**Kick-off: foot ascender, left foot**

Climbers, cavers and tree workers who go up a fixed rope tire their arms long before their legs. They need a foot ascender: a one-way rope clamp strapped to the inner side of the left boot, just below the ankle bone. It slides up the rope when the foot lifts and holds when the foot steps down. Another device on the hand or chest holds the climber. This one is a climbing aid and not fall protection.

**What it must do**
- Work on any EN 1891 or EN 892 rope of 8 to 13 mm, put in and taken out anywhere along the rope without reaching an end.
- Carry 150 kg standing on the one foot, with no lasting bend.
- Keep the rope in when the clamp is knocked or brushes rock. Letting the rope out must be a deliberate act of one gloved hand, at no more than 20 N.
- Stay open by itself while the rope is laid in.
- Fit slim and insulated boots. From the setting for a medium boot, let out at least 70 mm under the foot and 90 mm round the ankle.

**Size and mass**
- Closed on any of these ropes, the clamp without its straps is to fit within 95 x 80 mm seen from the side, and stand no more than 40 mm off the boot, so that the feet can pass each other.
- No more than 200 g complete. It is lifted at every step.

**Environment**
Rain, mud and ice, from -30 to +40 °C. Users will rinse it but not service it.

**Making it**
We plan 8,000 left-foot units a year. This is a middle-priced product: cost matters, but not ahead of grip. The maker is a stamping shop with a sewing room. It has no forging press, and strip in high-strength alloys reaches it only fully hardened.

## Design

## What a step does to the clamp

150 kg on one foot is 1,470 N, pulling down on the strap under the sole. The rope has to return it by being squeezed, and the squeeze is larger than the load. So three things settle the design: the wedge angle that makes the squeeze, the frame that resists being spread, and a catch that keeps the rope in while the clamp is loose on it.

The rope must go in from the side. That asks for an open channel with a moving jaw, and rules out a closed tube.

## A jaw with one angle for every rope

A smooth jaw relies on friction, about 0.2 on wet rope. It needs a wedge angle under 11°, and the spreading force is then 1,470 / (0.2 + 0.2) = 3,700 N. Teeth allow a steeper wedge. At 31° the teeth carry 1,100 N of the load and friction in the channel the other 370 N, with 1,840 N across the rope. Along the line from rope to pivot that is about 2,100 N.

A round eccentric would be simple, but its angle drifts. One of 30 mm radius, set 30 mm off its pivot, wedges at 31° on 8 mm rope and at 36° on 13 mm, where the teeth would hold least. I take a logarithmic spiral, which keeps 31° throughout. Its radius grows from 41.6 to 61.9 mm over 38°. Shut, the teeth stop 1.6 mm from the channel bottom, so 8 mm rope is squeezed well before the jaw runs out. A 13 mm rope opens the cam 24°.

The cam is 11.4 mm wide, with 26 conical teeth that point 15° downward, so that rope slips past them on the way up. Three holes let mud through the face into a hollow behind it. Teeth, holes, spring fork and lever recess in one piece suit investment casting. The steel is 42CrMo4, hardened for the teeth and nickel plated against rust. The die asks that teeth and mud holes all lie along one slide.

A spring round the pivot starts the bite. It gives 47 N mm with the cam shut. The jaw's closest point is then 30 mm below the pivot, so that is about 1.5 N there, and 2 to 3 N on a rope, which opens the cam further: enough to catch, little to drag.

## A frame that resists being spread

Channel and pivot need a wall behind the rope and a support on both sides of the cam. Machining starts from a block of 84 x 65 x 25 mm, which is 370 g of aluminium, mostly turned to chips. One folded plate gives both shapes: a half-round channel 15 mm across with a flap over the rope, and a slanted half-round fold whose ear holds the pivot's outer end.

Hard 7075 would crack in these folds, and the maker cannot get it soft. Soft stainless yields at about the same stress as treated 6061 and weighs nearly three times as much. So the body is 6061, blanked and folded from annealed strip in a progressive die. It is then solution treated and quenched, which leaves it in T4, and aged to T6 with at least 240 MPa yield. The model still lists T4, which yields at about 110 MPa, and must be changed to T6. The inside radius is 7.5 mm, 1.5 thicknesses, and both folds run roughly across the grain. The pivot bores are drilled after treatment, in line.

The rope pulls 10 mm in front of the middle of the back wall: 2,100 N x 10 mm = 21 N m. The narrowest section square to that pull runs through the pivot bore, 35.6 mm net. At 5 mm thick it sees 141 MPa of bending and 12 of tension, a factor of 1.57. At 4 mm the sum would be 225 MPa, with almost nothing in hand. The fifth millimetre costs mass, and whether the 200 g limit can bear it is still open.

The stainless pivot is 6.9 mm thick. The cam's two cheeks load it 4.3 mm inside the middles of the walls: 1,050 N x 4.3 mm gives 139 MPa.

## Keeping the straps out of the loaded wall

Webbing slots could be cut in the body. But an 18 mm slot across that 35.6 mm section would double its stress to some 300 MPa. So the straps hang on a separate 1.5 mm plate of hard 301 stainless, riveted flat on the back. It is stamped, and tumbled so that its edges spare the webbing. The folds curve away from it at both ankle slots, which leaves room for the tape.

The ankle strap is two 16 mm tapes sewn together behind the plate, so its tension runs from tape to tape. The sole strap is sewn round a bar 6 mm deep. With the whole 1,470 N on an 18 mm span, that bar sees 370 MPa even if its ends were free to turn, which hard 301 carries, with a yield of about 965 MPa.

Two stamped rings in a sewn loop make each buckle. The tail returns between the rings and is pinched there. Sewn stops keep the ends in the rings. A tubular sleeve takes the wear under the boot.

## One lever to lock and to park

A pull pin in the ear could block the cam, but a second catch would have to hold it open. A lever on the cam does both. If the cam is knocked open, the lever's nose runs into the slanted fold at 41°. There the cam still lies under the flap, with 7.5 - 5.7 = 1.8 mm between them, too little for any rope.

Pulling the knob lets the cam swing on to 83.6°. Let go there, and the lever hooks on the outside of the fold and parks the cam at 80.5°, with an entry of about 16 mm. A second pull on the knob frees it.

The lever is 3 mm 7075-T6, blanked flat, so the hard temper does no harm. The knob stands 3.6 mm past the ear, where a glove finds it. Knob, pivot and lever axle are headed from wire and upset at assembly, so nothing can unscrew. Both springs are coiled stainless wire, at about 1,230 MPa when fully wound.

## Bought parts and assembly

Bought are the DIN 661 5 x 10 mm rivets, the tubular webbing and the thread.

1. Rivet plate to body, on a fixture that lines up the pivot holes. The rivet heads sit flush, since the cam passes over them, and the anvil reaches both between flap and ear.
2. Rivet the knob to the lever.
3. Put the lever spring in the cam, then the lever and its axle, and upset the axle's tail.
4. Put the cam spring in its fork, slide the cam into the body from below and push the pivot through. Its tail is upset flush, because the instep tape lies over it.
5. Sew the two ankle tapes together and thread them through the plate, then add the buckles.
6. Slide the sleeve on the sole strap, sew the strap shut round the plate's bar, thread both buckles and tack the stops.

## Check against the brief

- **Rope 8 to 13 mm, put in anywhere:** met in geometry, with a 15 mm channel and a 16 mm entry. Grip on wet, muddy and icy rope is to be tested.
- **150 kg with no lasting bend:** to be tested. The body's narrowest section square to the pull has a factor of 1.57, but only 1.15 if the channel gave no friction at all. A section slanted to the pull, through both the bore and the nearer rivet hole, is narrower, at about 33 mm, and must be worked out before release; if it is too weak, that rivet must move. The edge of the pivot bore roughly doubles the stress and will yield locally at the first full load, so fatigue there needs a test; if it cracks, the wall must be widened round the bore. Seams, the thin web beside the plate's heel slot, and the far leg of the sole strap, which hangs on the ankle strap, need pull tests.
- **Rope kept in when knocked:** met in geometry, by the 41° stop, for a knock on the cam. It isn't shown for the knob, which stands past the ear unguarded. A blow that pulls the knob and opens the cam at once could still release it; that is to be tested, and if it happens, the ear needs a guard round the knob.
- **Release at 20 N or less:** to be tested. The lever spring alone asks 161 N mm / 13.8 mm = 12 N; with the cam spring I estimate 15 N.
- **Stays open by itself:** met in geometry at 80.5°. A knob let go too early can leave the cam parked a little less open, at an entry of about 14 mm.
- **Strap range:** met. Both straps draw in through their buckles for a slim boot. With 25 mm left to pull on, the sole strap lets out 85 mm and the ankle strap 110 mm.
- **95 x 80 mm closed:** met, at 83.6 mm by 65.3 mm with the cam shut, and about 70 mm high on 13 mm rope.
- **40 mm off the boot:** met, at 33 mm from the sewn tapes to the knob.
- **200 g:** to be tested. The parts add up to about 200 g, with nothing in hand; the 5 mm body is the heaviest of them. If the first units weigh more, the windows in cam and strap plate must grow.
- **Weather, -30 to +40 °C:** to be tested. The joints are open and can be rinsed, but a chipped cam will rust. If the nickel doesn't last on the teeth, the cam must be cast in a hardenable stainless steel.
- **Middle price at 8,000 a year:** not costed. Quotes for the die, the cast cam and the heat treatment are needed first. Neither forging nor soft high-strength strip is needed, but the heat treatment is essential, so the hardness of each lot must be checked.

design.py (build123d, millimetres) builds the pieces and their assembly, and ends with product, the parts list, where each made piece names the folder of its shop programs. Its other words: bodies: what moves as one, the first standing still; joins: how the copies of a body hold; joints: a tree, each at 0 in the pose drawn; after: joints that move first; flexible: thin and springy; stops: copies that meet at the end of a range; springs: their two ends; order: each copy with the way it comes from, and how far; show: about six seconds of the product at work; stands: false if it is held, hung or bolted down; mounted: what a wall, door or bench holds; set: formed after fitting; in_place: wound, tied or threaded where it sits; carries: the load of its use; yearly: how many are made in a year; spec: the ratings, loads, sizes and flows of such a product.

FILE: design.py
"""Foot ascender for the left boot, for 8 to 13 mm rope and 150 kg."""
from collections import Counter
from itertools import pairwise
from math import acos, asin, atan2, cos, degrees, exp, hypot, pi, radians, sin, sqrt, tan

from build123d import *


# The clamp is drawn face on: x toward the toe, y up, z away from the boot, 0 at the top of the rope channel.
# An outline is a list of corners (x, y, radius).
PLAY, EDGE_R = 0.1, 0.4
ABOVE, BELOW = (Align.CENTER, Align.CENTER, Align.MIN), (Align.CENTER, Align.CENTER, Align.MAX)

# Body. The corners of flap and ear are measured from the end of their folds, in the flat.
CHANNEL = 15  # takes EN 1891 and EN 892 rope of 8 to 13 mm
WALL = 5
INNER, OUTER = CHANNEL / 2, CHANNEL / 2 + WALL
K_FACTOR = 0.43
NEUTRAL = INNER + K_FACTOR * WALL
CURL = pi * NEUTRAL  # flat length of a fold, which is one half circle
PIVOT, FOLD_SLANT, FOLD_OFFSET = Vector(45.5, -3.5), 27.5, 4
CHANNEL_FOLD = Rot(0, 0, 180)
PIVOT_FOLD = Pos(PIVOT) * Rot(0, 0, FOLD_SLANT) * Pos(FOLD_OFFSET, 0)
TOP = (3, 0, 60)
FLAP = [(0, 0, 60), (22.5, -2.5, 10), (20.5, 39, 17), (3, 50.5, 30), (-CURL / 2, 53.5, 60)]
NOTCH = [(5, -53, 3), (5.5, -39.5, 7), (24, -35.5, 30)]  # makes way for the sole strap
CHEEK = (54, -36, 12)
BROW = (-CURL / 2, 8.5, 30)
EAR = [(-CURL * 0.65, -23.5, 30), (7.2, -20, 5), (11, 6.5, 7.5), BROW]

# Rivets. Diameters are those of the holes; the play comes off the shanks.
PIVOT_HEAD, PIVOT_DOME, AXLE_HEAD, AXLE_DOME = 9, 2.4, 6, 1.2
PIVOT_D, PIVOT_TAIL, AXLE_D, AXLE_TAIL, KNOB_TAIL = 7, 5, 4.5, 3, 4
PROUD, SET_RATIO = 0.7, 1.5  # in diameters: how far a tail stands out, and how wide it is upset
LEAD, PIVOT_SUNK = 0.5, 1  # the pivot is chamfered to find its bores, and upset flush in the plate under the instep strap
RIVETS, RIVET_HOLE = [(26.5, -26.5), (47.5, -26)], 5.2  # flush, so that the cam passes; the anvil reaches both between flap and ear
RIVET_D, RIVET_L, RIVET_HEAD, RIVET_CONE = 5, 10, 8.8, 80  # DIN 661, whose cone is 75 to 80 degrees
RIVET_SUNK = (RIVET_HEAD - RIVET_D) / 2 / tan(radians(RIVET_CONE / 2))

# Cam, about its pivot
CAM_W, HUB_R, BACK_SLOPE, BELLY_SLOPE, NECK = 11.4, 7, 8, 30, 23
COLLAR_D, COLLAR_W = 10, CHANNEL - 0.5  # a collar on each side of the hub centres the cam in the fold
AXLE, BOSS_R, WEB = Vector(-21.5, -24.8), 6.5, 2  # the lever lies on the web, at z = WEB
WINDOW = [(-23.5, 1.7, 1.4), (-8.8, 3.9, 2), (-8.6, -3.5, 8), (-3.3, -8.3, 1.5), (-13.7, -14.4, 2.2), (-15.7, -4.6, 10)]
RIB_W, RIB_H, CAST_R = 2.4, 1.2, 0.5
RECESS = [(-39, -0.6, 2), (-45.8, -15, 60), (-47.5, -45, 0), (0, -45, 0), (0, -10.2, 0), (-15, -15.6, 3), (-17.2, -5.3, 11), (-25.5, 1.2, 2)]
FORK_W, FORK_FLOOR, FORK_WAY = 8.4, 5.5, 25
HOLLOW = [(-38.3, -1.3, 2), (-45, -15, 60), (-46, -32.5, 2), (-28.5, -29.5, 2), (-28, -19, 6), (-20.5, -12.5, 3), (-20.3, -6.5, 4), (-26.5, 0.3, 2)]
POCKET_R, POCKET_L, POCKET_FLOOR, POCKET_WAY, POCKET_SPREAD = 5, 8, -4.2, 25, 50  # holds the lever spring
POST_R = 3  # stands in the pocket and carries the axle right up to the lever
CAM_ANGLE, FACE_FROM, FACE_TO, GROOVE, GROOVE_R = 31, -2, 36, 0.8, 16  # the face is a grooved logarithmic spiral
TOOTH_ROWS = [(-3, 0, 3), (-1.7, 1.7), (-4.2, -1.4, 1.4, 4.2), *[(-3.5, 3.5), (-1.7, 1.7)] * 3, (-3, 0, 3), (-1.7, 1.7)]
RAKE, TOOTH_H, TOOTH_SUNK, TOOTH_BASE, TOOTH_TIP = 15, 1, 2.4, 1.35, 0.3
MUD_ROWS, MUD_R, MUD_CORNER, MUD_DEPTH = (3, 5, 7), 2.5, 0.8, 7

# Safety lever, about its axle
LEVER_T, LEVER_Z, PAD = 3, WEB + PLAY, (12.5, 3)  # the pad rests under the cam, so far from the hub
NOSE = [(29.6, 8.8, 1.5), (25, 8.8, 1)]  # meets the inside of the fold and keeps the rope in; swings clear with rope swollen to 14 mm
BOW = [(21.5, -4.5, 9), (6, -6, 40), (-5, -4.5, 6)]
SPUR = [(-14.5, 5.5, 3), (-8.8, 13.6, 2)]  # meets the cam when the lever is pulled
THROAT = [(6.8, 2.8, 5), (12, 3.2, 5), (15.2, 8.6, 6)]  # hollow up to the pad, whose tip hooks on the outside of the fold and parks the cam
KNOB, KNOB_D, KNOB_STEM, KNOB_H, KNOB_RIM, KNOB_ROUND = Vector(13.8, 0), 10, 8.6, 11, 2, 0.6  # stands out past the ear, for the thumb
EYE_D, EYE_AT, EYE_WAY = 2.5, 9, 150  # takes the spring's hook
LEVER_SWING, LEVER_PARK, CAM_STOP, CAM_PARK, CAM_SWING = 52.8, 33, 41.2, 80.5, 83.6

# Torsion springs; the preload is in degrees
CAM_SPRING = dict(wire=1.0, r=4.5, pitch=1.03, turns=6, preload=53)
LEVER_SPRING = dict(wire=1.1, r=4.1, pitch=1.13, turns=4, preload=27)
FOLD_LEG, FLOOR_LEG, WALL_LEG, HOOK_R, HOOK_H, HOOK_WAY = 9, 6.5, 6, 2, 1.4, 55

# Strap plate and webbing. Three runs spread from one junction: to the heel, over the instep and under the sole.
PLATE_T = 1.5
PLATE = [(-13, 0.5, 7), (15, 2.5, 100), (61, 10, 6), (66.8, -13.5, 6), (57.5, -18, 5), (54, -35, 10), (31, -35, 4), (29, -45.6, 5), (3.8, -51.8, 5), (-1.5, -25.5, 4), (-13, -25.5, 7)]
PLATE_WINDOW = [(2.5, -3.5, 4), (37, 1.5, 4), (40, -18, 5), (2.5, -20, 4)]  # saves weight
TAPE_W, TAPE_T, JUNCTION, SPLAY = 16, 1.2, Vector(8, -15), 14
HEEL_WAY, INSTEP_WAY, SOLE_WAY = -SPLAY, SPLAY, SPLAY - 90
SLOT_L, SLOT_W, SLOT_R, HEEL_SLOT = TAPE_W + 2, 3.5, 1.2, -15.5
INSTEP_SLOT, SOLE_SLOT, SOLE_BAR, LAP = 52, 27, 6, 12
HEEL, HEEL_R, UNDER, WELT_R, SOLE_BEND, SOLE_END = -77, 42, 93, 11, 56, 62
FAR = 97  # the other side of the boot
BUCKLE_AT, RING_T, RING_RIM, BAR, BAR_PITCH = 20, 2.5, 3.5, 4, 14  # a buckle is two like rings in one loop
SPARE_TURN, SPARE_R, INSTEP_TAIL, SOLE_TAIL = 68, 7, -10, 15  # the spare webbing, for larger boots, is led back outside the buckles
HEM, SLEEVE_TO = 5, 78  # where a turned end lies flat, and where the sleeve ends
SLEEVE_W, SLEEVE_T, SLEEVE_WALL, SLEEVE_FROM = 24, 4.6, 1, 64.5
TACK_W, TACK_L, TACK_AT, THREAD_D, STITCH, STITCH_PITCH, STITCHES = 13, 8, 46.5, 0.8, 2.6, 1.4, 9

# A tape is led round pegs (along its run, toward the boot, radius); it turns left round a positive radius.
TIGHT, LAYER = 1.5 * TAPE_T, TAPE_T + 0.02  # the sharpest turn; two layers of one tape
PLATE_MID, ON_FRONT, ON_BACK = OUTER + PLATE_T / 2, OUTER - TAPE_T / 2, OUTER + PLATE_T + TAPE_T / 2
BAR_END = SOLE_SLOT + SLOT_W / 2 + SOLE_BAR
ON_BAR, BITE, LOOP_R = (RING_T + TAPE_T) / 2, 0.8, 4.1  # a bar reaches BITE into the turn that lies round it
BUCKLE_OUT, BUCKLE_IN, STANDING = FAR + 1.5 * TAPE_T, FAR - 1.5 * TAPE_T, 2 * ON_BAR + LAYER
SPARE = 2 * (SPARE_R - ON_BAR)  # how far outside its buckle a tail lies


def through_buckle(w):
    """Up through both rings, round the outer one's bar and back through the inner one: the pull pinches the tail against that ring."""
    front, edge = BUCKLE_AT + BAR_PITCH, BAR / 2 - BITE
    return [(front - edge, w - ON_BAR, -ON_BAR - LAYER), (front - edge, w + ON_BAR, -ON_BAR), (front + edge, w + ON_BAR, -ON_BAR), (front - edge, w - ON_BAR, ON_BAR)]


def spare_tail(w, end):
    """The end is turned over and tacked after threading, so that it stops at the rings."""
    w += SPARE
    return [(SPARE_TURN, w - SPARE_R, SPARE_R), (end, w + TIGHT, -TIGHT), (end + HEM, w + LAYER + TIGHT, TIGHT), (end + HEM + LAP, w + LAYER, 0)]


HEEL_PEGS = [(LAP, ON_BACK, 0), (HEEL_SLOT + 2.2, ON_BACK - TIGHT, TIGHT), (HEEL_SLOT - 2.2, ON_FRONT + TIGHT, -TIGHT),
             (HEEL + HEEL_R, ON_FRONT + HEEL_R, -HEEL_R), (HEEL + HEEL_R, FAR - HEEL_R, -HEEL_R), (LAP, FAR, 0)]
INSTEP_PEGS = [(-LAP, ON_BACK + TAPE_T, 0), (INSTEP_SLOT - 2.4, ON_BACK + TAPE_T - TIGHT, -TIGHT), (INSTEP_SLOT + 2.2, ON_FRONT + TIGHT, TIGHT),
               (58, ON_FRONT + 14, 14), (52, 54, 35), (53, BUCKLE_OUT - STANDING - 24, 24), *through_buckle(BUCKLE_OUT), *spare_tail(BUCKLE_OUT, INSTEP_TAIL)]
SHANK = (SOLE_BEND, PLATE_MID - LAYER / 2 + 10)
UNDER_SOLE = [(*SHANK, 10), (UNDER - WELT_R, 30, WELT_R), (UNDER - WELT_R, BUCKLE_IN - STANDING - WELT_R, WELT_R)]
SOLE_PEGS = [(SOLE_END, PLATE_MID + 2.2, 0), (*SHANK, LAYER - 10), (BAR_END + 5, PLATE_MID + LAYER / 2 + TIGHT, -TIGHT), (BAR_END, PLATE_MID, TIGHT),
             (BAR_END - SOLE_BAR + 1, PLATE_MID, TIGHT), (BAR_END, PLATE_MID, TIGHT), (BAR_END + 5, PLATE_MID - LAYER / 2 - TIGHT, -TIGHT),
             *UNDER_SOLE, *through_buckle(BUCKLE_IN), *spare_tail(BUCKLE_IN, SOLE_TAIL)]
LOOP_PEGS = [(-LAP, -LAYER / 2, 0), (LAP + 2, -LAYER / 2 - TIGHT, -TIGHT), (BUCKLE_AT, 0, LOOP_R), (LAP + 2, LAYER / 2 + TIGHT, -TIGHT), (-LAP, LAYER / 2, 0)]


def polar(r, angle):
    return Vector(r, 0).rotate(Axis.Z, angle)


def outline(corners):
    with BuildSketch() as sketch:
        with BuildLine():
            FilletPolyline([c[:2] for c in corners], radius=[c[2] for c in corners], close=True)
        make_face()
    return sketch.sketch


def swept(path, section):
    with BuildPart() as part:
        with BuildSketch(Plane(path @ 0, x_dir=(path % 0).cross(Vector(0, 0, 1)), z_dir=path % 0)):
            add(section)
        sweep(path=path)
    return part.part


def inside_fold(z, r=0):
    """How far past its line a fold lets in something of radius r, z off the middle."""
    return sqrt((INNER - r) ** 2 - z**2)


def body_corners():
    """The body before folding."""
    flap, ear = ([(*tuple((fold * Pos(CURL + x, y)).position)[:2], r) for x, y, r in end] for fold, end in ((CHANNEL_FOLD, FLAP), (PIVOT_FOLD, EAR)))
    return [TOP, *flap, *NOTCH, CHEEK, *ear]


def folded(blank, fold, steps=28):
    """What lies beyond a fold's line, turned through 180 degrees."""
    flat = fold.inverse() * blank
    path = Plane.XZ * CenterArc((0, 0), NEUTRAL, -90, 180)
    with BuildPart() as part:
        for t in (i / steps for i in range(steps + 1)):  # the blank's edges, wrapped
            span = (flat & Edge.make_line((CURL * t, -99), (CURL * t, 99))).bounding_box()
            with BuildSketch(Plane(path @ t, x_dir=(0, 1, 0), z_dir=path % t)):
                with Locations((span.center().Y, 0)):
                    Rectangle(span.size.Y, 1.5 * WALL)
        loft()
        with BuildSketch(Plane.XZ):
            Circle(OUTER)
            Circle(INNER, mode=Mode.SUBTRACT)
        extrude(amount=99, both=True, mode=Mode.INTERSECT)
        with BuildSketch(Plane((CURL, 0, OUTER), x_dir=(-1, 0, 0), z_dir=(0, 0, -1))):  # flap or ear
            add(flat)
            split(bisect_by=Plane.YZ.offset(CURL))
        extrude(amount=WALL)
    return fold * part.part


def make_body():
    blank = outline(body_corners())
    folds = [folded(blank, fold) for fold in (CHANNEL_FOLD, PIVOT_FOLD)]
    with BuildPart() as body:
        with BuildSketch(Plane.XY.offset(-OUTER)):  # back wall
            add(blank)
            with Locations(CHANNEL_FOLD, PIVOT_FOLD):
                Rectangle(200, 200, align=(Align.MIN, Align.CENTER), mode=Mode.SUBTRACT)
        extrude(amount=WALL)
        add(folds)
        rim = [f for f in body.faces() if f.geom_type == GeomType.BSPLINE or abs(f.normal_at().Z) < 0.001 and abs(f.center().Z) > INNER]
        fillet([edge for edge, n in Counter(e for f in rim for e in f.edges()).items() if n == 1], EDGE_R)
        with Locations(PIVOT):
            Hole(PIVOT_D / 2)
        with Locations([(x, y, -INNER) for x, y in RIVETS]):
            Cone(RIVET_D / 2, RIVET_HEAD / 2, RIVET_SUNK, align=BELOW, mode=Mode.SUBTRACT)
            Cylinder(RIVET_HOLE / 2, WALL, align=BELOW, mode=Mode.SUBTRACT)
    return body.part


def plate_slots():
    return [Pos(JUNCTION + polar(along, way)) * Rot(0, 0, way + 90) for along, way in ((HEEL_SLOT, HEEL_WAY), (INSTEP_SLOT, INSTEP_WAY), (SOLE_SLOT, SOLE_WAY))]


def make_strap_plate():
    with BuildPart() as plate:
        with BuildSketch():
            add(outline(PLATE))
            add(outline(PLATE_WINDOW), mode=Mode.SUBTRACT)
            with Locations(plate_slots()):
                RectangleRounded(SLOT_L, SLOT_W, SLOT_R, mode=Mode.SUBTRACT)
        extrude(amount=PLATE_T)
        fillet(plate.faces().filter_by(Axis.Z).edges(), EDGE_R)
        with Locations(RIVETS):
            Hole(RIVET_HOLE / 2)
        with Locations(Pos(PIVOT) * Rot(180, 0, 0)):
            CounterSinkHole(PIVOT_TAIL / 2 + PLAY, PIVOT_TAIL / 2 + PLAY + PIVOT_SUNK, counter_sink_angle=90)
    return plate.part


def spiral(angle):
    """A point of the cam's face, so many degrees below the level of the pivot."""
    reach = PIVOT.X + inside_fold(CAM_W / 2)  # with no rope, the edges of the face lie in the channel and the teeth stay clear
    return polar(reach / cos(radians(CAM_ANGLE)) * exp(radians(angle - CAM_ANGLE) * tan(radians(CAM_ANGLE))), 180 + angle)


def face_curve(past=0):
    return Spline([spiral(angle) for angle in range(FACE_FROM - past, FACE_TO + past + 1, 2)])


def belly(along):
    """A point of the cam's lower edge, so far from the hub."""
    return polar(HUB_R, BELLY_SLOPE - 90) - polar(along, BELLY_SLOPE)


CROWN, KEEL = polar(HUB_R, 90 + BACK_SLOPE), AXLE + polar(BOSS_R, -80)  # where the cam's back and its lower strut begin


def tooth_rows():
    """A plane for each row: x across the cam, z along the teeth."""
    face = face_curve()
    return [Plane(face @ ((i + 1) / (len(TOOTH_ROWS) + 0.7)), x_dir=(0, 0, 1), z_dir=polar(1, 180 + RAKE)) for i in range(len(TOOTH_ROWS))]


def mud_pins():
    rows = tooth_rows()
    with BuildPart() as pins:
        with BuildSketch(*[rows[i] for i in MUD_ROWS]) as hole:
            RegularPolygon(MUD_R, 3, rotation=90)
            fillet(hole.vertices(), MUD_CORNER)
        extrude(amount=MUD_DEPTH, both=True)
    return pins.part


def spring_pocket():
    with BuildPart() as pocket:
        with BuildSketch(Plane.XY.offset(POCKET_FLOOR)):
            with Locations([Pos(AXLE) * Rot(0, 0, POCKET_WAY + turn) * Pos(0, POCKET_L / 2) for turn in (0, POCKET_SPREAD)]):
                SlotCenterToCenter(POCKET_L, 2 * POCKET_R, rotation=90)
            with Locations(AXLE):
                Circle(POST_R, mode=Mode.SUBTRACT)
        extrude(amount=CAM_W)
        fillet(pocket.faces().sort_by(Axis.Z)[0].edges(), CAST_R)
    return pocket.part


def make_cam(drilled=True):
    face, rows = face_curve(), tooth_rows()
    groove, pocket, pins = swept(face_curve(past=8), Pos(GROOVE_R - GROOVE, 0) * Circle(GROOVE_R)), spring_pocket(), mud_pins()
    with BuildPart() as cam:
        with BuildSketch():
            with BuildLine():
                add(face)
                Line(face @ 1, KEEL)
                boss = RadiusArc(KEEL, AXLE + polar(BOSS_R, 5), -BOSS_R)
                FilletPolyline(boss @ 1, belly(NECK), belly(0), radius=1.5)
                ThreePointArc(belly(0), (HUB_R, 0), CROWN)
                Line(CROWN, face @ 0)
            make_face()
            add([outline(WINDOW), outline(HOLLOW)], mode=Mode.SUBTRACT)
        extrude(amount=CAM_W / 2, both=True)
        fillet([edge for side in cam.faces().filter_by(Axis.Z) for edge in side.inner_wires().sort_by(Axis.X)[-1].edges()], CAST_R)
        Cylinder(COLLAR_D / 2, COLLAR_W)
        with BuildSketch():  # rib round the window
            add(outline(WINDOW))
            offset(outline(WINDOW), -RIB_H, mode=Mode.SUBTRACT)
        extrude(amount=RIB_W / 2, both=True)
        with BuildSketch(Plane.XY.offset(WEB)):  # room for the lever
            add(outline(RECESS))
        extrude(amount=CAM_W, mode=Mode.SUBTRACT)
        with Locations(Rot(0, 0, FORK_WAY) * Pos(-FORK_FLOOR, 0)):  # room for the cam spring
            Box(3 * HUB_R, 4 * HUB_R, FORK_W, align=(Align.MIN, Align.CENTER, Align.CENTER), mode=Mode.SUBTRACT)
        add([groove, pocket], mode=Mode.SUBTRACT)
        with Locations([row.location * Pos(x, 0, -TOOTH_SUNK) for row, places in zip(rows, TOOTH_ROWS) for x in places]):
            Cone(TOOTH_BASE, TOOTH_TIP, TOOTH_SUNK + TOOTH_H, align=ABOVE)
        add(pins, mode=Mode.SUBTRACT)
        if drilled:
            Hole(PIVOT_D / 2)
            with Locations(AXLE):
                Hole(AXLE_TAIL / 2)
    return cam.part


def lever_corners():
    return [*[(*tuple(belly(along) - AXLE)[:2], 1.5) for along in PAD], *NOSE, *BOW, *SPUR, *THROAT]


def lever_holes():
    return [(Vector(), AXLE_D), (KNOB, KNOB_TAIL), (polar(EYE_AT, EYE_WAY), EYE_D)]


def make_safety_lever():
    with BuildPart() as lever:
        with BuildSketch():
            add(outline(lever_corners()))
        extrude(amount=LEVER_T)
        fillet(lever.faces().filter_by(Axis.Z).edges(), EDGE_R)
        for centre, d in lever_holes():
            with Locations(centre):
                Hole(d / 2)
    return lever.part


def rivet_tail(d, grip, upset, proud=PROUD):
    """Down from z = 0: upset behind the work, or still straight, with the same volume."""
    with BuildPart() as tail:
        Cylinder(d / 2, grip if upset else grip + proud * d, align=BELOW)
        if upset:
            high = proud * d / SET_RATIO**2
            with Locations((0, 0, -grip)):
                Cylinder(d / 2 * SET_RATIO, high, align=BELOW)
            fillet(tail.edges().sort_by(Axis.Z)[0], high / 2)
    return tail.part


def flush_tail(upset):
    """The pivot's tail: spread into the plate's countersink, or still straight and pointed, with the same volume."""
    r, spread = (PIVOT_TAIL - PLAY) / 2, PIVOT_SUNK + 1.5 * PLAY
    with BuildPart() as tail:
        Cylinder(r, PLATE_T if upset else PLATE_T + spread**2 * (r + spread / 3) / r**2 + LEAD**2 / r, align=BELOW)
        if upset:
            with Locations((0, 0, -PLATE_T)):
                Cone(r + spread, r, spread, align=ABOVE)
        else:
            chamfer(tail.edges().sort_by(Axis.Z)[0], LEAD)
    return tail.part


def shoulder_rivet(head, dome, d, length, tail, lead=0):
    with BuildPart() as rivet:
        with BuildSketch(Plane.XZ):
            with BuildLine():
                side = Polyline((0, length + dome), (0, 0), (d / 2, 0), (d / 2, length), (head / 2, length), (head / 2, length + EDGE_R))
                TangentArc(side @ 0, side @ 1, tangent=(1, 0))
            make_face()
        revolve()
        if lead:
            chamfer(rivet.edges().filter_by(GeomType.CIRCLE).sort_by(Axis.Z)[0], lead)
        add(tail)
    return rivet.part


def make_cam_pivot(upset=True):
    return shoulder_rivet(PIVOT_HEAD, PIVOT_DOME, PIVOT_D - PLAY, 2 * OUTER, flush_tail(upset), LEAD)


def make_lever_axle(upset=True):
    return shoulder_rivet(AXLE_HEAD, AXLE_DOME, AXLE_D - 2 * PLAY, LEVER_T + 3 * PLAY, rivet_tail(AXLE_TAIL - PLAY, CAM_W / 2 + WEB, upset))


def make_thumb_knob(upset=True):
    with BuildPart() as knob:
        with Locations((0, 0, KNOB_H)):
            Cylinder(KNOB_D / 2, KNOB_RIM, align=BELOW)
        fillet(knob.edges().filter_by(GeomType.CIRCLE), KNOB_ROUND)
        Cylinder(KNOB_STEM / 2, KNOB_H - KNOB_RIM, align=ABOVE)
        add(rivet_tail(KNOB_TAIL - PLAY, LEVER_T, upset))
    return knob.part


def make_plate_rivet():
    grip = WALL + PLATE_T
    with BuildPart() as rivet:
        Cone(RIVET_D / 2, RIVET_HEAD / 2, RIVET_SUNK, align=BELOW)
        add(rivet_tail(RIVET_D, grip, upset=True, proud=(RIVET_L - grip) / RIVET_D))
    return rivet.part


def spring_wire(first, last, hand, hook, wire, r, pitch, turns, preload):
    """Centre line of a torsion spring from one leg's tip to the other's; hand 1 winds to the right."""
    start, end = (degrees(atan2(tip.Y, tip.X) + way * acos(r / hypot(tip.X, tip.Y))) for tip, way in ((first, hand), (last, -hand)))
    high = pitch * (turns + hand * (end - start) % 360 / 360)
    coil = Rot(0, 0, start) * Pos(0, 0, first.Z) * Helix(pitch, high, r, lefthand=hand < 0)
    tip = Vector(last.X, last.Y, first.Z + high)
    with BuildLine() as line:
        Line(first, coil @ 0)
        add(coil)
        leg = Line(coil @ 1, tip - (tip - coil @ 1).normalized() * hook)
        if hook:
            bend = TangentArc(leg @ 1, tip + (0, 0, hook), tangent=leg % 1)
            Line(bend @ 1, bend @ 1 + (0, 0, HOOK_H))
    return line.wire()

def cam_spring_wire():
    """One leg lies inside the slanted fold, the other on the floor of the cam's fork; opening winds it tighter."""
    half = CAM_SPRING["wire"] / 2
    z = half - FORK_W / 2 + 2 * PLAY
    in_fold = Vector(FOLD_OFFSET + inside_fold(z, half), -FOLD_LEG, z).rotate(Axis.Z, FOLD_SLANT)
    on_floor = Vector(half - FORK_FLOOR, -FLOOR_LEG).rotate(Axis.Z, FORK_WAY)
    return spring_wire(in_fold, on_floor, 1, 0, **CAM_SPRING)


def lever_spring_wire():
    """One leg lies on the wall of the cam's pocket, the other hooks into the lever; pulling winds it tighter."""
    half = LEVER_SPRING["wire"] / 2
    on_wall = Vector(POCKET_R - half, WALL_LEG, POCKET_FLOOR + half + PLAY).rotate(Axis.Z, POCKET_WAY)
    in_eye = polar(EYE_AT, EYE_WAY) + polar(EYE_D / 2 - half, EYE_WAY + HOOK_WAY)
    return spring_wire(on_wall, in_eye, -1, HOOK_R, **LEVER_SPRING)


def make_cam_spring():
    return swept(cam_spring_wire(), Circle(CAM_SPRING["wire"] / 2))


def make_lever_spring():
    return swept(lever_spring_wire(), Circle(LEVER_SPRING["wire"] / 2))


def make_buckle_ring():
    with BuildPart() as ring:
        with BuildSketch():
            RectangleRounded(BAR_PITCH + BAR, SLOT_L + 2 * RING_RIM, RING_RIM)
            RectangleRounded(BAR_PITCH - BAR, SLOT_L, RING_T / 2, mode=Mode.SUBTRACT)
        extrude(amount=RING_T / 2, both=True)
        fillet(ring.faces().filter_by(Axis.Z).edges(), EDGE_R)
    return ring.part


def course(pegs):
    """Centre line of a tape."""
    runs = []
    for (u0, w0, r0), (u1, w1, r1) in pairwise(pegs):
        right = degrees(atan2(w1 - w0, u1 - u0) + asin((r0 - r1) / hypot(u1 - u0, w1 - w0))) - 90
        runs.append((polar(r0, right) + (u0, w0), polar(r1, right) + (u1, w1)))
    with BuildLine() as line:
        Line(runs[0])
        for (a, b), run in pairwise(runs):
            TangentArc(b, run[0], tangent=b - a)
            Line(run)
    return line.wire()


def make_heel_strap():
    return swept(course(HEEL_PEGS), Rectangle(TAPE_T, TAPE_W))


def make_instep_strap():
    return swept(course(INSTEP_PEGS), Rectangle(TAPE_T, TAPE_W))


def make_sole_strap():
    return swept(course(SOLE_PEGS), Rectangle(TAPE_T, TAPE_W))


def make_buckle_loop():
    return swept(course(LOOP_PEGS), Rectangle(TAPE_T, TAPE_W))


def make_wear_sleeve():
    with BuildSketch() as tube:
        with BuildLine():
            half = SLEEVE_W / 2 - SLEEVE_WALL
            mirror(SagittaArc((0, -half), (0, half), SLEEVE_T / 2 - SLEEVE_WALL), Plane.YZ)
        bore = make_face()
        offset(amount=SLEEVE_WALL)
        add(bore, mode=Mode.SUBTRACT)
    path = course([*UNDER_SOLE, (SLEEVE_TO, BUCKLE_IN - STANDING, 0)])
    return swept(path.trim((SLEEVE_FROM - (path @ 0).X) / path.length, 1), tube.sketch)


def make_bar_tack():
    with BuildPart() as tack:
        with BuildSketch():
            Rectangle(TACK_L + THREAD_D, TACK_W)
            Rectangle(TACK_L - THREAD_D, TACK_W - 2 * THREAD_D, mode=Mode.SUBTRACT)
            with GridLocations(TACK_L, STITCH_PITCH, 2, STITCHES):
                SlotOverall(STITCH, 1.3 * THREAD_D, rotation=15)
        extrude(amount=THREAD_D / 2)
    return tack.part


HEIGHT = UNDER * cos(radians(SPLAY)) + (SLEEVE_W / 2 - SLEEVE_WALL) * sin(radians(SPLAY)) + SLEEVE_WALL - JUNCTION.Y
CLAMP = Pos(0, 0, HEIGHT) * Rot(90, 0, 0)
CAM = CLAMP * Pos(PIVOT)
LEVER = CAM * Pos(AXLE)
HEEL_RUN, INSTEP_RUN, SOLE_RUN = (CLAMP * Pos(JUNCTION) * Rot(0, 0, way) * Rot(-90, 0, 0) for way in (HEEL_WAY, INSTEP_WAY, SOLE_WAY))
BUCKLES = [INSTEP_RUN * Pos(0, BUCKLE_OUT), SOLE_RUN * Pos(0, BUCKLE_IN)]

if __name__ == "__main__":
    rivet, loop, ring, tack = make_plate_rivet(), make_buckle_loop(), make_buckle_ring(), make_bar_tack()
    assembly = Compound(children=[
        CLAMP * make_body(),  # Body-1
        CLAMP * Pos(0, 0, -OUTER - PLATE_T) * make_strap_plate(),  # Strap plate-1
        *[CLAMP * Pos(x, y, -INNER) * rivet for x, y in RIVETS],  # Plate rivet
        CAM * make_cam(),  # Cam-1
        CAM * Pos(0, 0, -OUTER) * make_cam_pivot(),  # Cam pivot-1
        CAM * make_cam_spring(),  # Cam spring-1
        LEVER * Pos(0, 0, LEVER_Z) * make_safety_lever(),  # Safety lever-1
        LEVER * Pos(KNOB.X, KNOB.Y, LEVER_Z + LEVER_T) * make_thumb_knob(),  # Thumb knob-1
        LEVER * Pos(0, 0, WEB) * make_lever_axle(),  # Lever axle-1
        LEVER * make_lever_spring(),  # Lever spring-1
        HEEL_RUN * make_heel_strap(),  # Heel strap-1
        INSTEP_RUN * make_instep_strap(),  # Instep strap-1
        SOLE_RUN * make_sole_strap(),  # Sole strap-1
        SOLE_RUN * make_wear_sleeve(),  # Wear sleeve-1
        *[place * loop for place in BUCKLES],  # Buckle loop
        *[place * Pos(BUCKLE_AT + BAR_PITCH / 2, w) * Rot(90, 0, 0) * ring for place in BUCKLES for w in (-ON_BAR, ON_BAR)],  # Buckle ring
        SOLE_RUN * Pos(TACK_AT, PLATE_MID - TAPE_T) * Rot(90, 0, 0) * tack,  # Bar tack-1
        INSTEP_RUN * Pos(0, ON_BACK + 1.5 * TAPE_T) * Rot(-90, 0, 0) * tack,  # Bar tack-2
        INSTEP_RUN * Pos(0, BUCKLE_OUT + TAPE_T) * Rot(-90, 0, 0) * tack,  # Bar tack-3
        SOLE_RUN * Pos(0, BUCKLE_IN - TAPE_T) * Rot(90, 0, 0) * tack,  # Bar tack-4
        BUCKLES[0] * Pos(INSTEP_TAIL + HEM + LAP / 2, SPARE + 1.5 * TAPE_T) * Rot(-90, 0, 0) * tack,  # Bar tack-5
        BUCKLES[1] * Pos(SOLE_TAIL + HEM + LAP / 2, SPARE + 1.5 * TAPE_T) * Rot(-90, 0, 0) * tack,  # Bar tack-6
    ])

STEEL, ORANGE, BLACK = "stainless steel", "#f4691e fabric", "#262626 fabric"
UP, DOWN, OUT, IN = [0, 0, 1], [0, 0, -1], [0, -1, 0], [0, 1, 0]
RATED, WEDGE = 1470, 2100  # newtons: 150 kg, and the push on the cam that holds it


def at(place, point=(0, 0, 0)):
    return list((place * Pos(point)).position)


product = {
    "name": "foot ascender",
    "yearly": 8000,
    "pieces": {
        "Body": {"folder": "body", "material": "aluminium 6061-T4", "finish": "#a09ca4 aluminium"},
        "Strap plate": {"folder": "strap_plate", "material": "stainless spring steel 301", "finish": STEEL},
        "Plate rivet": {"bought": "DIN 661 countersunk rivet 5x10 A2", "material": "stainless steel 304", "finish": STEEL, "set": True},
        "Cam": {"folder": "cam", "material": "alloy steel 42CrMo4", "finish": "nickel"},
        "Cam pivot": {"folder": "cam_pivot", "material": "stainless steel 304", "finish": STEEL, "set": True},
        "Cam spring": {"folder": "cam_spring", "material": "stainless spring steel 301", "finish": STEEL, "flexible": True},
        "Safety lever": {"folder": "safety_lever", "material": "aluminium 7075-T6", "finish": "aluminium"},
        "Thumb knob": {"folder": "thumb_knob", "material": "aluminium 5052-H32", "finish": "aluminium", "set": True},
        "Lever axle": {"folder": "lever_axle", "material": "stainless steel 304", "finish": STEEL, "set": True},
        "Lever spring": {"folder": "lever_spring", "material": "stainless spring steel 301", "finish": STEEL, "flexible": True},
        "Heel strap": {"folder": "heel_strap", "material": "fabric", "finish": ORANGE},
        "Instep strap": {"folder": "instep_strap", "material": "fabric", "finish": ORANGE},
        "Sole strap": {"folder": "sole_strap", "material": "fabric", "finish": BLACK},
        "Buckle loop": {"folder": "buckle_loop", "material": "fabric", "finish": BLACK},
        "Buckle ring": {"folder": "buckle_ring", "material": "aluminium 7075-T6", "finish": "aluminium"},
        "Wear sleeve": {"bought": "tubular polyamide webbing 25 mm", "material": "fabric", "finish": BLACK},  # narrower where the strap fills it
        "Bar tack": {"bought": "bonded polyester sewing thread", "material": "fabric", "finish": ORANGE},
    },
    "bodies": {"frame": ["Body-1"], "cam": ["Cam-1", "Cam spring-1", "Lever axle-1", "Lever spring-1"], "lever": ["Safety lever-1", "Thumb knob-1"]},
    "joins": [
        *[[f"Plate rivet-{i}", piece, "stake"] for i in (1, 2) for piece in ("Strap plate-1", "Body-1")],
        ["Cam pivot-1", "Strap plate-1", "stake"], ["Lever axle-1", "Cam-1", "stake"], ["Thumb knob-1", "Safety lever-1", "stake"],
        ["Heel strap-1", "Instep strap-1", "sew"], ["Heel strap-1", "Buckle loop-1", "sew"], ["Heel strap-1", "Buckle loop-2", "sew"],
        ["Bar tack-1", "Sole strap-1", "sew"], ["Bar tack-2", "Instep strap-1", "sew"], ["Bar tack-3", "Buckle loop-1", "sew"],
        ["Bar tack-4", "Buckle loop-2", "sew"], ["Bar tack-5", "Instep strap-1", "sew"], ["Bar tack-6", "Sole strap-1", "sew"],
        *[[strap, "Strap plate-1", "tie"] for strap in ("Heel strap-1", "Instep strap-1", "Sole strap-1")],
        *[[strap, f"Buckle ring-{i}", "tie"] for i, strap in enumerate(2 * ["Instep strap-1"] + 2 * ["Sole strap-1"], 1)],
    ],
    "joints": [  # the cam passes CAM_STOP only while the lever is pulled
        {"name": "cam", "type": "hinge", "on": "frame", "moves": "cam", "at": at(CAM), "axis": OUT, "range": [0, CAM_SWING], "after": {"lever": LEVER_SWING}},
        {"name": "lever", "type": "hinge", "on": "cam", "moves": "lever", "at": at(LEVER), "axis": IN, "range": [0, LEVER_SWING]},
    ],
    "stops": [{"joint": "cam", "at": end, "between": ["Cam-1", "Body-1"]} for end in (0, CAM_SWING)]
    + [{"joint": "lever", "at": end, "between": ["Safety lever-1", "Cam-1"]} for end in (0, LEVER_SWING)],
    "springs": [
        {"copy": "Cam spring-1", "from": ["frame", at(CAM, cam_spring_wire() @ 0)], "to": ["cam", at(CAM, cam_spring_wire() @ 1)]},
        {"copy": "Lever spring-1", "from": ["cam", at(LEVER, lever_spring_wire() @ 0)], "to": ["lever", at(LEVER, lever_spring_wire() @ 1)]},
    ],
    "order": [
        {"put": ["Body-1"]},
        {"put": ["Strap plate-1"], "from": IN, "travel": 20},
        {"put": ["Plate rivet-1", "Plate rivet-2"], "from": OUT, "travel": 30},  # set on a fixture whose pin lines up the pivot holes
        {"group": "catch", "steps": [{"put": ["Safety lever-1"]}, {"put": ["Thumb knob-1"], "from": OUT, "travel": 15}]},
        {"group": "jaw", "steps": [
            {"put": ["Cam-1"]},
            {"put": ["Lever spring-1"], "from": OUT, "travel": 15},
            {"put": ["@catch"], "from": OUT, "travel": 15},
            {"put": ["Lever axle-1"], "from": OUT, "travel": 20},
            {"put": ["Cam spring-1"], "from": [cos(radians(FORK_WAY)), 0, sin(radians(FORK_WAY))], "travel": 20},
        ]},
        {"put": ["@jaw"], "from": DOWN, "travel": 65},
        {"put": ["Cam pivot-1"], "from": OUT, "travel": 35},
        {"group": "ankle strap", "steps": [{"put": ["Heel strap-1"]}, {"put": ["Instep strap-1"], "from": IN, "travel": 10}, {"put": ["Bar tack-2"], "in_place": "threaded"}]},
        {"put": ["@ankle strap"], "in_place": "threaded"},
        *[{"group": f"buckle {i}", "steps": [{"put": [f"Buckle ring-{2 * i - 1}", f"Buckle ring-{2 * i}"]}, {"put": [f"Buckle loop-{i}"], "in_place": "threaded"}]}
          for i in (1, 2)],
        {"put": ["@buckle 1"], "from": IN, "travel": 20},
        {"put": ["@buckle 2"], "from": OUT, "travel": 20},
        {"group": "stirrup", "steps": [{"put": ["Sole strap-1"]}, {"put": ["Wear sleeve-1"], "in_place": "threaded"}]},
        *[{"put": [copy], "in_place": "threaded"} for copy in ("Bar tack-3", "Bar tack-4", "@stirrup", "Bar tack-1", "Bar tack-5", "Bar tack-6")],
    ],
    "show": [
        {"move": {"cam": CAM_STOP}, "seconds": 0.7},  # the rope slips through; the lever's nose stops the cam
        {"move": {"cam": 0}, "seconds": 0.4},  # it bites
        {"move": {"lever": LEVER_SWING}, "seconds": 0.7},
        {"move": {"cam": CAM_PARK + 2}, "seconds": 1.1},
        {"move": {"cam": CAM_PARK, "lever": LEVER_PARK}, "seconds": 0.6},  # parked on the outside of the fold
        {"move": {"cam": CAM_PARK}, "seconds": 0.7},
        {"move": {"lever": LEVER_SWING}, "seconds": 0.5},
        {"move": {"cam": 0}, "seconds": 0.8},
        {"move": {"lever": 0}, "seconds": 0.5},
    ],
    "stands": False,
    "mounted": ["Strap plate-1"],  # the webbing holds it to the boot
    "carries": [{"on": ["Body-1"], "newtons": RATED, "way": UP}],  # the rope holds the clamp up against the foot
    "spec": {"grams": 200, "use": "outdoor, wet", "celsius": [-30, 40], "drop_mm": 1500, "loads": [
        # At 150 kg the rope is wedged between cam and channel, and spreads them
        {"on": "Cam-1", "newtons": WEDGE, "way": [cos(radians(CAM_ANGLE)), 0, sin(radians(CAM_ANGLE))], "at": at(CAM, spiral(CAM_ANGLE))},
        {"on": "Body-1", "newtons": WEDGE * cos(radians(CAM_ANGLE)), "way": [-1, 0, 0], "at": at(CLAMP, (-INNER, (PIVOT + spiral(CAM_ANGLE)).Y))},
        {"on": "Strap plate-1", "newtons": RATED, "way": DOWN, "at": at(SOLE_RUN, (SOLE_SLOT + SLOT_W / 2, PLATE_MID))},
    ]},
}
